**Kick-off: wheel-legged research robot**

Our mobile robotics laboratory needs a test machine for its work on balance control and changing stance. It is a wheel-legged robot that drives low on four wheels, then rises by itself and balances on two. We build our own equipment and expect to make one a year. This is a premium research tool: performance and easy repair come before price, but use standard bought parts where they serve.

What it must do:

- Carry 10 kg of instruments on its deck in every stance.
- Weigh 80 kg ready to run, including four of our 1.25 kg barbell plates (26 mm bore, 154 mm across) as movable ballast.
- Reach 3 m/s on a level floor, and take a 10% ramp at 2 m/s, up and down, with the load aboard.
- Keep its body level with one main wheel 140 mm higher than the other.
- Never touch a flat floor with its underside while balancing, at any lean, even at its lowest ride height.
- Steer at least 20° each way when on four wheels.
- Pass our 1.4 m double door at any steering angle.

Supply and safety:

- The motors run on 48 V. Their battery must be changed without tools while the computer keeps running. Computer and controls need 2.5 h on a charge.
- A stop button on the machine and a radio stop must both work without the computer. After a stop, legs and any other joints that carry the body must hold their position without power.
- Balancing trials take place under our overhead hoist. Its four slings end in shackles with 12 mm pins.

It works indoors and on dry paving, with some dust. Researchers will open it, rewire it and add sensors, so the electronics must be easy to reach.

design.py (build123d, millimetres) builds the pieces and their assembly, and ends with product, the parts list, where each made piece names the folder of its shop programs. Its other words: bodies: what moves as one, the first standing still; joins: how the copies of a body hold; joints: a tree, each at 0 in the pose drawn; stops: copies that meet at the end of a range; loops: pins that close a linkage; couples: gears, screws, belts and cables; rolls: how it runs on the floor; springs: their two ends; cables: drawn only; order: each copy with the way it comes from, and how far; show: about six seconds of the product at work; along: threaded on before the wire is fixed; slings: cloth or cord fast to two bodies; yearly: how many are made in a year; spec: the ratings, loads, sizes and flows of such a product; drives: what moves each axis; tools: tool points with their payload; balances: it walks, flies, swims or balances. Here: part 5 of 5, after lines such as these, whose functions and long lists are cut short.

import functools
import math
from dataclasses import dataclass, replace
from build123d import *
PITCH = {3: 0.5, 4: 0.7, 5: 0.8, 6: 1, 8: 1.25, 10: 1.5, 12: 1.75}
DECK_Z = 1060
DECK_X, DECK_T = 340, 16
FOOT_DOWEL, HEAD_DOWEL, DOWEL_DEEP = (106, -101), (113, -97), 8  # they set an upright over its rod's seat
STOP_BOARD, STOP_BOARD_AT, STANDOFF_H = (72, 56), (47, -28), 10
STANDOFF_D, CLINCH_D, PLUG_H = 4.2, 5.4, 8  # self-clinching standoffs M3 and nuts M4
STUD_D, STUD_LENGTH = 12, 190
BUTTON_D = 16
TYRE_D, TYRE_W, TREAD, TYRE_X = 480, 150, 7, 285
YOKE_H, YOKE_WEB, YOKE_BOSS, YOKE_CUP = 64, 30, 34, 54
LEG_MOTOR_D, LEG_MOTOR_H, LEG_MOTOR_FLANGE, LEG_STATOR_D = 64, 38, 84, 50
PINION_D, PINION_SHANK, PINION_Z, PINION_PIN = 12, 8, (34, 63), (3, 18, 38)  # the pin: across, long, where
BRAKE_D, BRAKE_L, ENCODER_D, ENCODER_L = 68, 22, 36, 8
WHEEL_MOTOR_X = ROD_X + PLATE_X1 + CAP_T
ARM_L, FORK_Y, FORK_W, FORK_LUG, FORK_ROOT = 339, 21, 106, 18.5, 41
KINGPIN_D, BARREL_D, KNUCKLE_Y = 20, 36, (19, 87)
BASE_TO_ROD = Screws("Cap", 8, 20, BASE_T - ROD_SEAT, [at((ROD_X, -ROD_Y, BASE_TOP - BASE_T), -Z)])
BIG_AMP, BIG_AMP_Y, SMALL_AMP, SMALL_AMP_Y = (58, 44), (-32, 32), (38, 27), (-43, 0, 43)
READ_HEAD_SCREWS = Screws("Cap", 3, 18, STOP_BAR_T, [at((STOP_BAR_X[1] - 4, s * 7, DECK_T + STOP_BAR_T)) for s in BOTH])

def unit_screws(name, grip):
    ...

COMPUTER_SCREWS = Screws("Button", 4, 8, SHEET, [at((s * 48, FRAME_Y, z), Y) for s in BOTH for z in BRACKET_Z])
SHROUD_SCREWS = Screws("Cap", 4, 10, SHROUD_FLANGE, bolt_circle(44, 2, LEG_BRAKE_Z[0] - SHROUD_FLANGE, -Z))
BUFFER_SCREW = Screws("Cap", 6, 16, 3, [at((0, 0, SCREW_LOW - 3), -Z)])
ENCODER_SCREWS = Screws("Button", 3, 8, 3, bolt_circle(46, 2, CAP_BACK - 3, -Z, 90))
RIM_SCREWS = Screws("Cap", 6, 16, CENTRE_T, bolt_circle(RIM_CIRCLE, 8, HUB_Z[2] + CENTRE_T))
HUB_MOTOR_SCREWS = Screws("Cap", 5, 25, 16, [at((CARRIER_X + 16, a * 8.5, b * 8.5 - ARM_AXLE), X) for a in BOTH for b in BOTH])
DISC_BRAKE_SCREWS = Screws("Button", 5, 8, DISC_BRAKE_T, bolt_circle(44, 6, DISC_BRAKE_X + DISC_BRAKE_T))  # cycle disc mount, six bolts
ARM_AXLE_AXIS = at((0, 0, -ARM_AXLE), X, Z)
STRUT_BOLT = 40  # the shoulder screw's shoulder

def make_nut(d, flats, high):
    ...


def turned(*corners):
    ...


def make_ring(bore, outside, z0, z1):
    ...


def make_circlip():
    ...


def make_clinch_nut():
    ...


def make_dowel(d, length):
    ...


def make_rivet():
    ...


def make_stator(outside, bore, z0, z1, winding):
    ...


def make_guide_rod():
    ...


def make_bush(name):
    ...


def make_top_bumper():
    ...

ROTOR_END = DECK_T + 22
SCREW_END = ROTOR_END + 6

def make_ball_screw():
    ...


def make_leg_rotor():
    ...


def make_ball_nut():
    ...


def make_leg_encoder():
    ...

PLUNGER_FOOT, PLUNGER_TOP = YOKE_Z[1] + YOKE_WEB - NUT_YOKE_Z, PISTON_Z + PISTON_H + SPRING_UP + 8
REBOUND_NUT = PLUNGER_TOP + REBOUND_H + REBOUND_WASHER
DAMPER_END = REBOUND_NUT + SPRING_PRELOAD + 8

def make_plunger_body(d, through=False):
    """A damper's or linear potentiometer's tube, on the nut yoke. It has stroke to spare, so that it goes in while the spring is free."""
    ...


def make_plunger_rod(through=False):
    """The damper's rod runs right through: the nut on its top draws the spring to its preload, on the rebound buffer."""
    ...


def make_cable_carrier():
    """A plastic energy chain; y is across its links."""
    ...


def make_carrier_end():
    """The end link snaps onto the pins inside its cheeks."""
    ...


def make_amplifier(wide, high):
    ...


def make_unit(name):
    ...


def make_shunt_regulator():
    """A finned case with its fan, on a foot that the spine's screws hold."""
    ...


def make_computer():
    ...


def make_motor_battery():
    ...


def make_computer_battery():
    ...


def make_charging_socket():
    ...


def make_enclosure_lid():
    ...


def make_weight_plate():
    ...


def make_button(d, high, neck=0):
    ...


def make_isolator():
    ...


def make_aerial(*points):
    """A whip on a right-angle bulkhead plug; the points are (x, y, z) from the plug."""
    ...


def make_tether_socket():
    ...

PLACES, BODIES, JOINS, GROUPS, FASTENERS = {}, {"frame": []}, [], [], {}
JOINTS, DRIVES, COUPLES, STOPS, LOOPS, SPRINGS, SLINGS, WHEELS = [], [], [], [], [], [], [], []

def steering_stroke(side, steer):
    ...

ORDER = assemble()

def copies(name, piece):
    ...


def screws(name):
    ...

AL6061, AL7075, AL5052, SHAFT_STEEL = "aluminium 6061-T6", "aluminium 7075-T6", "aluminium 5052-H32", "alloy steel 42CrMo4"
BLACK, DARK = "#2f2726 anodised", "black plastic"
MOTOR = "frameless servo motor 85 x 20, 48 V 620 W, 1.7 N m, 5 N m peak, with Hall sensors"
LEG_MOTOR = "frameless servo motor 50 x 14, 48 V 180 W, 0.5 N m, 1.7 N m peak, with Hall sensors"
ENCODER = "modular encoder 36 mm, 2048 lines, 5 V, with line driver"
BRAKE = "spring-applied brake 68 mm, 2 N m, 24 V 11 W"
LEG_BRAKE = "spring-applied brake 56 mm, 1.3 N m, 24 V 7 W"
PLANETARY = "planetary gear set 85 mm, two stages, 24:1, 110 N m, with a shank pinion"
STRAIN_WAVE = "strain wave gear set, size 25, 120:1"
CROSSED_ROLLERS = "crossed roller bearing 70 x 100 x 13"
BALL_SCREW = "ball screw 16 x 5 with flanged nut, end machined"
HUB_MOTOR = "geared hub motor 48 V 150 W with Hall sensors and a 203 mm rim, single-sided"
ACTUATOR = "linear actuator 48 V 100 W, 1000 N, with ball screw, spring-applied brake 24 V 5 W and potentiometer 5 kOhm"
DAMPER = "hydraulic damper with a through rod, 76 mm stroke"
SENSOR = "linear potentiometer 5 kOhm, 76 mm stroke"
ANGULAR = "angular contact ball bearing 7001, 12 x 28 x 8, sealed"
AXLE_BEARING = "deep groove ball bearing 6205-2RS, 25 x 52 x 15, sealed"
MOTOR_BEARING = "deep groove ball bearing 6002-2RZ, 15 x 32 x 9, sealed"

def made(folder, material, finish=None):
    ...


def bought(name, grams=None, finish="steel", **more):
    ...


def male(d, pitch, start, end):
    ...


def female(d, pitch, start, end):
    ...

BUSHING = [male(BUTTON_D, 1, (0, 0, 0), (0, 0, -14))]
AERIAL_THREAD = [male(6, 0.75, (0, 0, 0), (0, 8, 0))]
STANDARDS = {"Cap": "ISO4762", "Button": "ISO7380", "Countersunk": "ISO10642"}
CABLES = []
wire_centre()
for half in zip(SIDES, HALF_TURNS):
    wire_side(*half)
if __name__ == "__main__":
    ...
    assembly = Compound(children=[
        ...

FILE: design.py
        *copies("Shim", make_ring(KINGPIN_D + 0.1, 26, 0, KNUCKLE_Y[0] - FORK_LUG)),  # Shim
        *copies("Circlip", make_circlip()),  # Circlip
        *copies("Wide washer M12", make_ring(13, 37, 0, 3)),  # Wide washer M12
        *copies("Lock nut M6", make_nut(6, 10, 7)),  # Lock nut M6
        *copies("Clinch nut M4", make_clinch_nut()),  # Clinch nut M4
        *copies("Lock nut M12", make_nut(STUD_D, 18, 14.4)),  # Lock nut M12
        *copies("Thin nut M6", make_nut(6, 10, 3)),  # Thin nut M6
        *copies("Thin nut M10", make_nut(10, 16, 5)),  # Thin nut M10
        *copies("Thin nut M12", make_nut(12, 18, 6)),  # Thin nut M12
        *copies("Thin nut M16", make_nut(BUTTON_D, 24, 8)),  # Thin nut M16
        *copies("Dowel 4x12", make_dowel(4, 12)),  # Dowel 4x12
        *copies("Dowel 3x18", make_dowel(*PINION_PIN[:2])),  # Dowel 3x18
        *copies("Dowel 6x16", make_dowel(6, 2 * DOWEL_DEEP)),  # Dowel 6x16
        *copies("Dowel 8x26", make_dowel(8, 26)),  # Dowel 8x26
        *copies("Dowel 6x30", make_dowel(6, 30)),  # Dowel 6x30
        *copies("Dowel 6x40", make_dowel(6, 40)),  # Dowel 6x40
        *copies("Dowel 8x30", make_dowel(8, 30)),  # Dowel 8x30
        *copies("Rivet", make_rivet()),  # Rivet
        *copies("Standoff M3", make_ring(3, STANDOFF_D, 0, STANDOFF_H)),  # Standoff M3
        *copies("Stud", turned((0, 0), (STUD_D, 0), (STUD_D, -STUD_LENGTH, 0.6), (0, -STUD_LENGTH))),  # Stud
        *copies("Guide rod", make_guide_rod()),  # Guide rod
        *copies("Bush", make_bush("Bush")),  # Bush
        *copies("Floating bush", make_bush("Floating bush")),  # Floating bush
        *copies("Top bumper", make_top_bumper()),  # Top bumper
        *copies("Ball screw", make_ball_screw()),  # Ball screw
        *copies("Ball nut", make_ball_nut()),  # Ball nut
        *copies("Leg stator", make_stator(LEG_STATOR_D, 30, 6, 20, 4)),  # Leg stator
        *copies("Leg rotor", make_leg_rotor()),  # Leg rotor
        *copies("Encoder magnet", make_dowel(6, 2.5)),  # Encoder magnet
        *copies("Leg encoder", make_leg_encoder()),  # Leg encoder
        *copies("Damper tube", make_plunger_body(18, through=True)),  # Damper tube
        *copies("Damper rod", make_plunger_rod(through=True)),  # Damper rod
        *copies("Sensor tube", make_plunger_body(16)),  # Sensor tube
        *copies("Sensor rod", make_plunger_rod()),  # Sensor rod
        *copies("Cable carrier", make_cable_carrier()),  # Cable carrier
        *copies("Amplifier 20 A", make_amplifier(*BIG_AMP)),  # Amplifier 20 A
        *copies("Amplifier 6 A", make_amplifier(*SMALL_AMP)),  # Amplifier 6 A
        *copies("Fuse block", make_unit("Fuse block")),  # Fuse block
        *copies("Contactor", make_unit("Contactor")),  # Contactor
        *copies("Shunt regulator", make_shunt_regulator()),  # Shunt regulator
        *copies("Converter", make_unit("Converter")),  # Converter
        *copies("Inertial unit", make_unit("Inertial unit")),  # Inertial unit
        *copies("Radio modem", make_unit("Radio modem")),  # Radio modem
        *copies("Stop receiver", make_unit("Stop receiver")),  # Stop receiver
        *copies("Computer", make_computer()),  # Computer
        *copies("Motor battery", make_motor_battery()),  # Motor battery
        *copies("Computer battery", make_computer_battery()),  # Computer battery
        *copies("Weight plate", make_weight_plate()),  # Weight plate
        *copies("Stop button", make_button(42, 28, 14)),  # Stop button
        *copies("Blue button", make_button(18, 28)),  # Blue button
        *copies("Yellow button", make_button(22, 20)),  # Yellow button
        *copies("Isolator", make_isolator()),  # Isolator
        *copies("Straight aerial", make_aerial((2, -12, 120), (6, -12, 240), (17, -12, 338))),  # Straight aerial
        *copies("Bent aerial", make_aerial((-1, -12, 110), (1, -12, 220), (8, -12, 290), (30, -12, 342), (74, -12, 366), (120, -12, 370))),  # Bent aerial
        *copies("Tether socket", make_tether_socket()),  # Tether socket
        *copies("Charging socket", make_charging_socket()),  # Charging socket
        *copies("Enclosure lid", make_enclosure_lid()),  # Enclosure lid
        *copies("Carrier end", make_carrier_end()),  # Carrier end
        *screws("Button screw M3x8"),  # Button screw M3x8
        *screws("Button screw M4x6"),  # Button screw M4x6
        *screws("Button screw M4x8"),  # Button screw M4x8
        *screws("Button screw M4x10"),  # Button screw M4x10
        *screws("Button screw M5x8"),  # Button screw M5x8
        *screws("Button screw M6x16"),  # Button screw M6x16
        *screws("Cap screw M3x18"),  # Cap screw M3x18
        *screws("Cap screw M4x8"),  # Cap screw M4x8
        *screws("Cap screw M4x10"),  # Cap screw M4x10
        *screws("Cap screw M4x12"),  # Cap screw M4x12
        *screws("Cap screw M4x20"),  # Cap screw M4x20
        *screws("Cap screw M4x30"),  # Cap screw M4x30
        *screws("Cap screw M4x45"),  # Cap screw M4x45
        *screws("Cap screw M5x16"),  # Cap screw M5x16
        *screws("Cap screw M5x20"),  # Cap screw M5x20
        *screws("Cap screw M5x25"),  # Cap screw M5x25
        *screws("Cap screw M5x80"),  # Cap screw M5x80
        *screws("Cap screw M6x16"),  # Cap screw M6x16
        *screws("Cap screw M6x20"),  # Cap screw M6x20
        *screws("Cap screw M6x25"),  # Cap screw M6x25
        *screws("Cap screw M6x30"),  # Cap screw M6x30
        *screws("Cap screw M8x16"),  # Cap screw M8x16
        *screws("Cap screw M8x20"),  # Cap screw M8x20
        *screws("Cap screw M8x25"),  # Cap screw M8x25
        *screws("Cap screw M8x50"),  # Cap screw M8x50
        *screws("Cap screw M10x16"),  # Cap screw M10x16
        *screws("Cap screw M12x20"),  # Cap screw M12x20
        *screws("Countersunk screw M3x10"),  # Countersunk screw M3x10
        *screws("Countersunk screw M4x10"),  # Countersunk screw M4x10
        *screws("Countersunk screw M4x20"),  # Countersunk screw M4x20
        *screws("Countersunk screw M5x20"),  # Countersunk screw M5x20
        *screws("Countersunk screw M5x25"),  # Countersunk screw M5x25
        *screws("Countersunk screw M6x20"),  # Countersunk screw M6x20
        *screws("Countersunk screw M6x30"),  # Countersunk screw M6x30
        *screws("Countersunk screw M8x25"),  # Countersunk screw M8x25
        *screws("Thumb screw M4x16"),  # Thumb screw M4x16
    ])

product = {
    "name": "Balancing robot with wheeled arms",
    "yearly": 1,
    "pieces": {
        "Deck": made("deck", AL6061),
        "Upright right": made("upright_right", AL6061),
        "Upright left": made("upright_left", AL6061),
        "Cross bar": made("cross_bar", AL6061),
        "Lifting plate": made("lifting_plate", AL6061),
        "Amplifier shelf": made("amplifier_shelf", AL6061),
        "Board post": made("board_post", AL6061),
        "Board spacer": made("board_spacer", AL6061),
        "Panel post": made("panel_post", AL6061),
        "Weight post": made("weight_post", AL6061),
        "Stop bracket": made("stop_bracket", AL6061),
        "Screw bridge": made("screw_bridge", AL6061),
        "Rotor sleeve": made("rotor_sleeve", AL6061),
        "Leg motor housing": made("leg_motor_housing", AL6061),
        "Motor housing": made("motor_housing", AL6061),
        "Motor cap": made("motor_cap", AL6061),
        "Motor retainer": made("motor_retainer", AL6061),
        "Gear housing": made("gear_housing", AL6061),
        "Inner spacer": made("inner_spacer", AL6061),
        "Outer spacer": made("outer_spacer", AL6061),
        "Shoulder housing": made("shoulder_housing", AL6061),
        "Seal ring": made("seal_ring", AL6061),
        "Brake cover": made("brake_cover", AL6061),
        "Board plate": made("board_plate", AL6061),
        "Strut bracket right": made("strut_bracket_right", AL6061),
        "Strut bracket left": made("strut_bracket_left", AL6061),
        "Bay plate right": made("bay_plate_right", AL6061, BLACK),
        "Bay plate left": made("bay_plate_left", AL6061, BLACK),
        "End wall": made("end_wall", AL6061, BLACK),
        "Base plate": made("base_plate", AL6061, BLACK),
        "Carriage yoke": made("carriage_yoke", AL6061, BLACK),
        "Nut yoke": made("nut_yoke", AL6061, BLACK),
        "Leg plate": made("leg_plate", AL6061, BLACK),
        "Wheel hub": made("wheel_hub", AL7075),
        "Wheel centre": made("wheel_centre", AL7075),
        "Output hub": made("output_hub", AL7075),
        "Output disc": made("output_disc", AL7075),
        "Stop block": made("stop_block", AL7075),
        "Upper arm right": made("upper_arm_right", AL7075),
        "Upper arm left": made("upper_arm_left", AL7075),
        "Knuckle right": made("knuckle_right", AL7075),
        "Knuckle left": made("knuckle_left", AL7075),
        "Wheel carrier": made("wheel_carrier", AL7075),
        "Spine plate": made("spine_plate", AL5052, BLACK),
        "Box cover": made("box_cover", AL5052, "#d8d2bf paint"),
        "Battery door": made("battery_door", AL5052, "#d8d2bf paint"),
        "Deck enclosure": made("deck_enclosure", AL5052, "#e4dfcf paint"),
        "Power shelf": made("power_shelf", AL5052),
        "Logic shelf": made("logic_shelf", AL5052),
        "Battery strap": made("battery_strap", AL5052),
        "Button panel": made("button_panel", AL5052),
        "Computer bracket": made("computer_bracket", AL5052, BLACK),
        "Wheel rotor shaft": made("wheel_rotor_shaft", SHAFT_STEEL, "blackened steel"),
        "Shoulder rotor shaft": made("shoulder_rotor_shaft", SHAFT_STEEL, "blackened steel"),
        "Axle": made("axle", SHAFT_STEEL, "blackened steel"),
        "Kingpin": made("kingpin", SHAFT_STEEL, "blackened steel"),
        "Screw retainer": made("screw_retainer", "stainless steel 304"),
        "Axle retainer": made("axle_retainer", AL6061),
        "Brake disc": made("brake_disc", "stainless steel 420"),
        "Hood": made("hood", "PA12", "#33281f plastic"),
        "Screw guard": made("screw_guard", "PA12", DARK),
        "Battery guide": made("battery_guide", "acetal (POM)", DARK),
        "Battery pad": made("battery_pad", "foam", "dark grey foam"),
        "Foam guard": made("foam_guard", "foam", "white foam"),
        "Bumper ring": made("bumper_ring", "rubber NBR", "black rubber"),
        "Screw buffer": made("screw_buffer", "rubber NBR", "black rubber"),
        "Stop pad": made("stop_pad", "rubber NBR", "black rubber"),
        "Battery stop": made("battery_stop", "rubber NBR", "black rubber"),
        "Spring": made("spring", "spring steel", "black paint"),
        "Interface board": made("interface_board", "FR4", "green"),
        "Leg board": made("leg_board", "FR4", "green"),
        "Stop board": made("stop_board", "FR4", "green"),
        "Inner ring 7001": bought(ANGULAR, 7),
        "Outer ring 7001": bought(ANGULAR, 13),
        "Wave washer": bought("wave spring washer for a 32 mm bearing, 3.5 free, 60 N at 2", 0.6, "blackened steel", material="spring steel", flexible=True),
        "Inner ring 6002": bought(MOTOR_BEARING, 10),
        "Outer ring 6002": bought(MOTOR_BEARING, 21),
        "Inner ring 6004": bought("BEARING 6004"),
        "Outer ring 6004": bought("BEARING 6004"),
        "Inner ring 6205": bought(AXLE_BEARING, 42),
        "Outer ring 6205": bought(AXLE_BEARING, 86),
        "Stator": bought(MOTOR, 520, "copper"),
        "Rotor": bought(MOTOR, 210),
        "Encoder case": bought(ENCODER, 14, DARK),
        "Encoder disc": bought(ENCODER, 4),
        "Brake": bought(BRAKE, 330, DARK, threads=ENCODER_SCREWS.moved(Pos(0, 0, -BRAKE_L)).threads()),
        "Brake hub": bought(BRAKE, 25),
        "Leg brake": bought(LEG_BRAKE, 190, DARK, threads=SHROUD_SCREWS.threads()),
        "Leg brake hub": bought(LEG_BRAKE, 20),
        "Sun pinion": bought(PLANETARY, 16),
        "Ring gear": bought(PLANETARY, 560),
        "Planet carrier": bought(PLANETARY, 460),
        "Wave generator": bought(STRAIN_WAVE, 150),
        "Circular spline": bought(STRAIN_WAVE, 190),
        "Flexspline": bought(STRAIN_WAVE, 80),
        "Crossed roller inner ring": bought(CROSSED_ROLLERS, 160),
        "Crossed roller outer ring": bought(CROSSED_ROLLERS, 190),
        "Shaft seal": bought("radial shaft seal 80 x 95 x 8", 22, "black rubber", material="rubber NBR"),
        "Wheel seal": bought("radial shaft seal DIN 3760 AS 40 x 52 x 7, with a dust lip", 11, "black rubber", material="rubber NBR"),
        "Encoder ring": bought("magnetic ring for an absolute encoder, 156 mm bore", 45),
        "Read head": bought("absolute magnetic read head, 19 bit, 5 V", 10, threads=READ_HEAD_SCREWS.threads()),
        "Grommet 14": bought("open grommet for a 14 mm hole in a 2.5 mm wall", 1, "black rubber", material="rubber EPDM"),
        "Grommet 16": bought("open grommet for a 16 mm hole in a 2.5 mm wall", 1, "black rubber", material="rubber EPDM"),
        "Grommet 25": bought("open grommet for a 25 mm hole in a wall of 2 to 2.5 mm", 2, "black rubber", material="rubber EPDM"),
        "Tie base": bought("stick-on base 19 x 19 with a cable tie", 1, DARK, material="PA6"),
        "Bundle tie": bought("stick-on base 28 x 28 with a cable tie", 3, DARK, material="PA6"),
        "Key 3x3": bought("parallel key DIN 6885 A 3 x 3 x 12", 1),
        "Key 4x4": bought("parallel key DIN 6885 A 4 x 4 x 10", 1),
        "Key 8x7": bought("parallel key DIN 6885 A 8 x 7 x 28", 11),
        "End washer": bought("wide washer 4.3 x 16 x 1", 1.5),
        "Support ring": bought("support ring DIN 988 S 25 x 35 x 2", 7),
        "Washer M20": bought("ISO7089 M20"),
        "Buffer washer": bought("shaft end washer 6.4 x 26 x 3", 12),
        "Wide washer M6": bought("wide washer ISO 7093 6.4 x 18 x 1.6", 3),
        "Rebound buffer": bought("polyurethane spring 6 x 18 x 10, 80 Shore A", 3, "black rubber", material="TPU"),
        "Axle nut": bought("ISO4035 M20x1.5"),
        "Main rim": bought("quad rim 10 x 5 with its valve, for a bolt-in centre, spun aluminium", 1300, "aluminium", material=AL5052, threads=RIM_SCREWS.moved(Pos(0, 0, WHEEL_MOTOR_X - TYRE_X)).threads()),

        "Main tyre": bought("quad tyre 19 x 6-10, tubeless", 3000, "black rubber", material="rubber NR"),
        "Arm tyre": bought("cycle tyre 12 1/2 x 2 1/4 with its tube", 480, "black rubber", material="rubber NR"),
        "Hub motor wheel": bought(HUB_MOTOR, 950, DARK, threads=DISC_BRAKE_SCREWS.threads()),
        "Hub motor axle": bought(HUB_MOTOR, 750, threads=HUB_MOTOR_SCREWS.moved(ARM_AXLE_AXIS.inverse()).threads()),
        "Caliper": bought("disc brake caliper, spring-applied, released by 24 V 0.4 A", 300, "aluminium"),
        "Actuator case": bought(ACTUATOR, 680, DARK),
        "Actuator rod": bought(ACTUATOR, 170, "blackened steel"),
        "Junction box": bought("junction box 36 x 28 x 42 with terminals", 40, "aluminium"),
        "Shoulder screw": bought("shoulder screw ISO 7379 8 x 40, M6", 22, threads=[male(6, 1, (0, 0, -STRUT_BOLT), (0, 0, -STRUT_BOLT - 11))]),
        "Washer M6": bought("ISO7089 M6"),
        "Thick washer M12": bought("hardened washer 13 x 26 x 4", 12),
        "Shim": bought("shim ring DIN 988 20 x 26 x 0.5", 1),
        "Circlip": bought("circlip DIN 472 42 x 1.75", 5, "blackened steel", material="spring steel", flexible=True),
        "Wide washer M12": bought("wide washer ISO 7093 13 x 37 x 3", 22),
        "Lock nut M6": bought("ISO7040 M6"),
        "Clinch nut M4": bought("CLINCH M4"),
        "Lock nut M12": bought("ISO7040 M12"),
        "Thin nut M6": bought("ISO4035 M6x0.75"),
        "Thin nut M10": bought("ISO4035 M10x1"),
        "Thin nut M12": bought("ISO4035 M12x1"),
        "Thin nut M16": bought("ISO4035 M16x1"),
        "Dowel 4x12": bought("hardened dowel pin ISO 8734 4 x 12", 1),
        "Dowel 3x18": bought("ISO2338 3x18"),
        "Dowel 6x16": bought("ISO2338 6x16"),
        "Dowel 8x26": bought("hardened dowel pin ISO 8734 8 x 26", 10),
        "Dowel 6x30": bought("ISO2338 6x30"),
        "Dowel 6x40": bought("ISO2338 6x40"),
        "Dowel 8x30": bought("ISO2338 8x30"),
        "Rivet": bought("RIVET 4x4"),
        "Standoff M3": bought("STANDOFF M3x10"),
        "Stud": bought("ROD M12x190"),
        "Guide rod": bought("hollow precision shaft 20 h6 x 743, hardened and chromed, one end plugged and tapped M8", 820, "chrome", threads=[female(8, 1.25, (0, 0, 0), (0, 0, BASE_TO_ROD.depth))]),
        "Bush": bought("flanged plain bush 20 x 25 x 62, PTFE-lined aluminium", 30, "aluminium"),
        "Floating bush": bought("flanged plain bush 20 x 25 x 62 with compensating clearance, PTFE-lined aluminium", 30, "aluminium"),
        "Top bumper": bought("polyurethane tube spring 34 x 21 x 85", 60, "black rubber", material="TPU"),
        "Ball screw": bought(BALL_SCREW, 630, threads=[male(10, 1, (0, 0, ROTOR_END - 1), (0, 0, SCREW_END)), *BUFFER_SCREW.threads()]),
        "Ball nut": bought(BALL_SCREW, 180),
        "Leg stator": bought(LEG_MOTOR, 90, "copper"),
        "Leg rotor": bought(LEG_MOTOR, 55),
        "Encoder magnet": bought("MAGNET 6x2.5"),
        "Leg encoder": bought("on-axis magnetic kit encoder 36 mm, absolute, multi-turn without a battery, SSI, 5 V", 12, DARK),
        "Damper tube": bought(DAMPER, 95, DARK, threads=[male(10, 1.5, (0, 0, YOKE_H), (0, 0, YOKE_H - 15))]),
        "Damper rod": bought(DAMPER, 68, "chrome", threads=[male(6, 1, (0, 0, PLUNGER_FOOT), (0, 0, PLUNGER_FOOT - 11)), male(6, 1, (0, 0, REBOUND_NUT - 6), (0, 0, DAMPER_END))]),
        "Sensor tube": bought(SENSOR, 50, DARK, threads=[male(10, 1.5, (0, 0, YOKE_H), (0, 0, YOKE_H - 15))]),
        "Sensor rod": bought(SENSOR, 28, "chrome", threads=[male(6, 1, (0, 0, PLUNGER_FOOT), (0, 0, PLUNGER_FOOT - 11))]),
        "Cable carrier": bought("energy chain 20 x 22, bend radius 44", 90, DARK, material="PA6"),
        "Amplifier 20 A": bought("servo amplifier 48 V, 20 A, 45 A peak, CAN", 240, "light grey paint"),
        "Amplifier 6 A": bought("servo amplifier 48 V, 6 A, 15 A peak, CAN", 100, "light grey paint"),
        "Fuse block": bought("fuse block 58 V with an 80 A main fuse and twelve branch fuses", 180, DARK, threads=unit_screws("Fuse block", 0).threads()),
        "Contactor": bought("contactor 60 V 150 A, coil 24 V 4 W, with a 5 A changeover mirror contact", 300, DARK, threads=unit_screws("Contactor", 0).threads()),
        "Shunt regulator": bought("shunt regulator 56 V, 300 W, 3 kW for 1 s, finned, with its own fan and a thermal cut-out", 450, "aluminium"),
        "Converter": bought("isolated converter 24 V to 12 V, 60 W", 90, "#c9962b paint", threads=unit_screws("Converter", 0).threads()),
        "Inertial unit": bought("inertial measurement unit, 3 gyros and 3 accelerometers, 5 V", 50, "orange paint", threads=unit_screws("Inertial unit", 0).threads()),
        "Radio modem": bought("radio modem 2.4 GHz, 12 V 2 W", 60, DARK, threads=unit_screws("Radio modem", 0).threads()),
        "Stop receiver": bought("radio stop receiver with a safety relay, 24 V 1 W", 60, DARK, threads=unit_screws("Stop receiver", 0).threads()),
        "Computer": bought("fanless PC/104 computer with two CAN buses, 12 V 25 W", 1200, "#6b5f56 paint", threads=COMPUTER_SCREWS.threads()),
        "Motor battery": bought("lithium-ion battery 48 V 15 Ah, 80 A, with handle, protection circuit and thermistor", 5200, "blue plastic"),
        "Computer battery": bought("lithium-ion battery 24 V 7 Ah with protection circuit, fuse and thermistor", 850, DARK),
        "Weight plate": bought("barbell plate 1.25 kg, 26 mm bore", 1250, "black paint", material="cast iron"),
        "Stop button": bought("mushroom stop button 16 mm, latching, 24 V 5 A", 30, "#c8372d plastic", threads=BUSHING),
        "Blue button": bought("push button 16 mm, blue, 24 V 1 A", 15, "#2a86c4 plastic", threads=BUSHING),
        "Yellow button": bought("push button 16 mm, yellow, 24 V 1 A", 15, "#e0a11c plastic", threads=BUSHING),
        "Isolator": bought("key switch 16 mm, 24 V 10 A", 30, "#d9533f plastic", threads=BUSHING),
        "Straight aerial": bought("whip aerial 340 mm on a bulkhead plug", 25, "steel", threads=AERIAL_THREAD),
        "Bent aerial": bought("flexible whip aerial 450 mm on a bulkhead plug", 30, "dark grey plastic", threads=AERIAL_THREAD),
        "Tether socket": bought("M12 panel socket with the tether's plug, Ethernet", 25, threads=[male(12, 1, (0, 0, 0), (0, 0, -12))]),
        "Charging socket": bought("panel socket 16 mm with four shrouded contacts, 60 V 5 A", 12, threads=BUSHING),
        "Enclosure lid": bought("clear enclosure lid 160 x 120 x 35", 95, "clear", material="PC"),
        "Carrier end": bought("end bracket for an energy chain 20 x 22", 5, DARK, material="PA6"),
        "Thumb screw M4x16": bought("knurled thumb screw DIN 653 M4 x 16", 7, threads=[male(4, PITCH[4], (0, 0, 0), (0, 0, -16))]),
        **{name: bought(f"{STANDARDS[s.kind]} M{s.d}x{s.length}") | {"finish": "zinc steel"} for name, s in FASTENERS.items() if s.kind in STANDARDS},
    },
    "bodies": BODIES,
    "joins": JOINS,
    "joints": JOINTS,
    "stops": STOPS,
    "loops": LOOPS,
    "couples": COUPLES,
    "springs": SPRINGS,
    "slings": SLINGS,
    "drives": DRIVES,
    "cables": CABLES,
    "tools": [{"on": "Deck-1", "at": [0, 0, DECK_Z + DECK_T], "payload_kg": 10}],
    "balances": True,
    "rolls": {"along": [0, -1, 0], "wheels": WHEELS},
    "order": ORDER,
    "show": [
        {"move": {"roll": 450, "right shoulder": 50, "left shoulder": 45}, "seconds": 1.2},
        {"move": {"roll": 700, "right leg": 130}, "seconds": 0.8},
        {"move": {"roll": 950, "right leg": 0, "left leg": 130}, "seconds": 0.8},
        {"move": {"left leg": 0, "right shoulder": 130, "left shoulder": 125, "right arm wheel": 360, "left arm wheel": 360}, "seconds": 1.2},
        {"move": {"right actuator": steering_stroke(1, -20), "left actuator": steering_stroke(-1, 20), "right arm wheel": 720, "left arm wheel": 720}, "seconds": 1},
        {"move": {"roll": 500, "right shoulder": 0, "left shoulder": 0, "right actuator": 0, "left actuator": 0}, "seconds": 1.5},
    ],
    "spec": {"grams": 80000, "volts": 48},
}
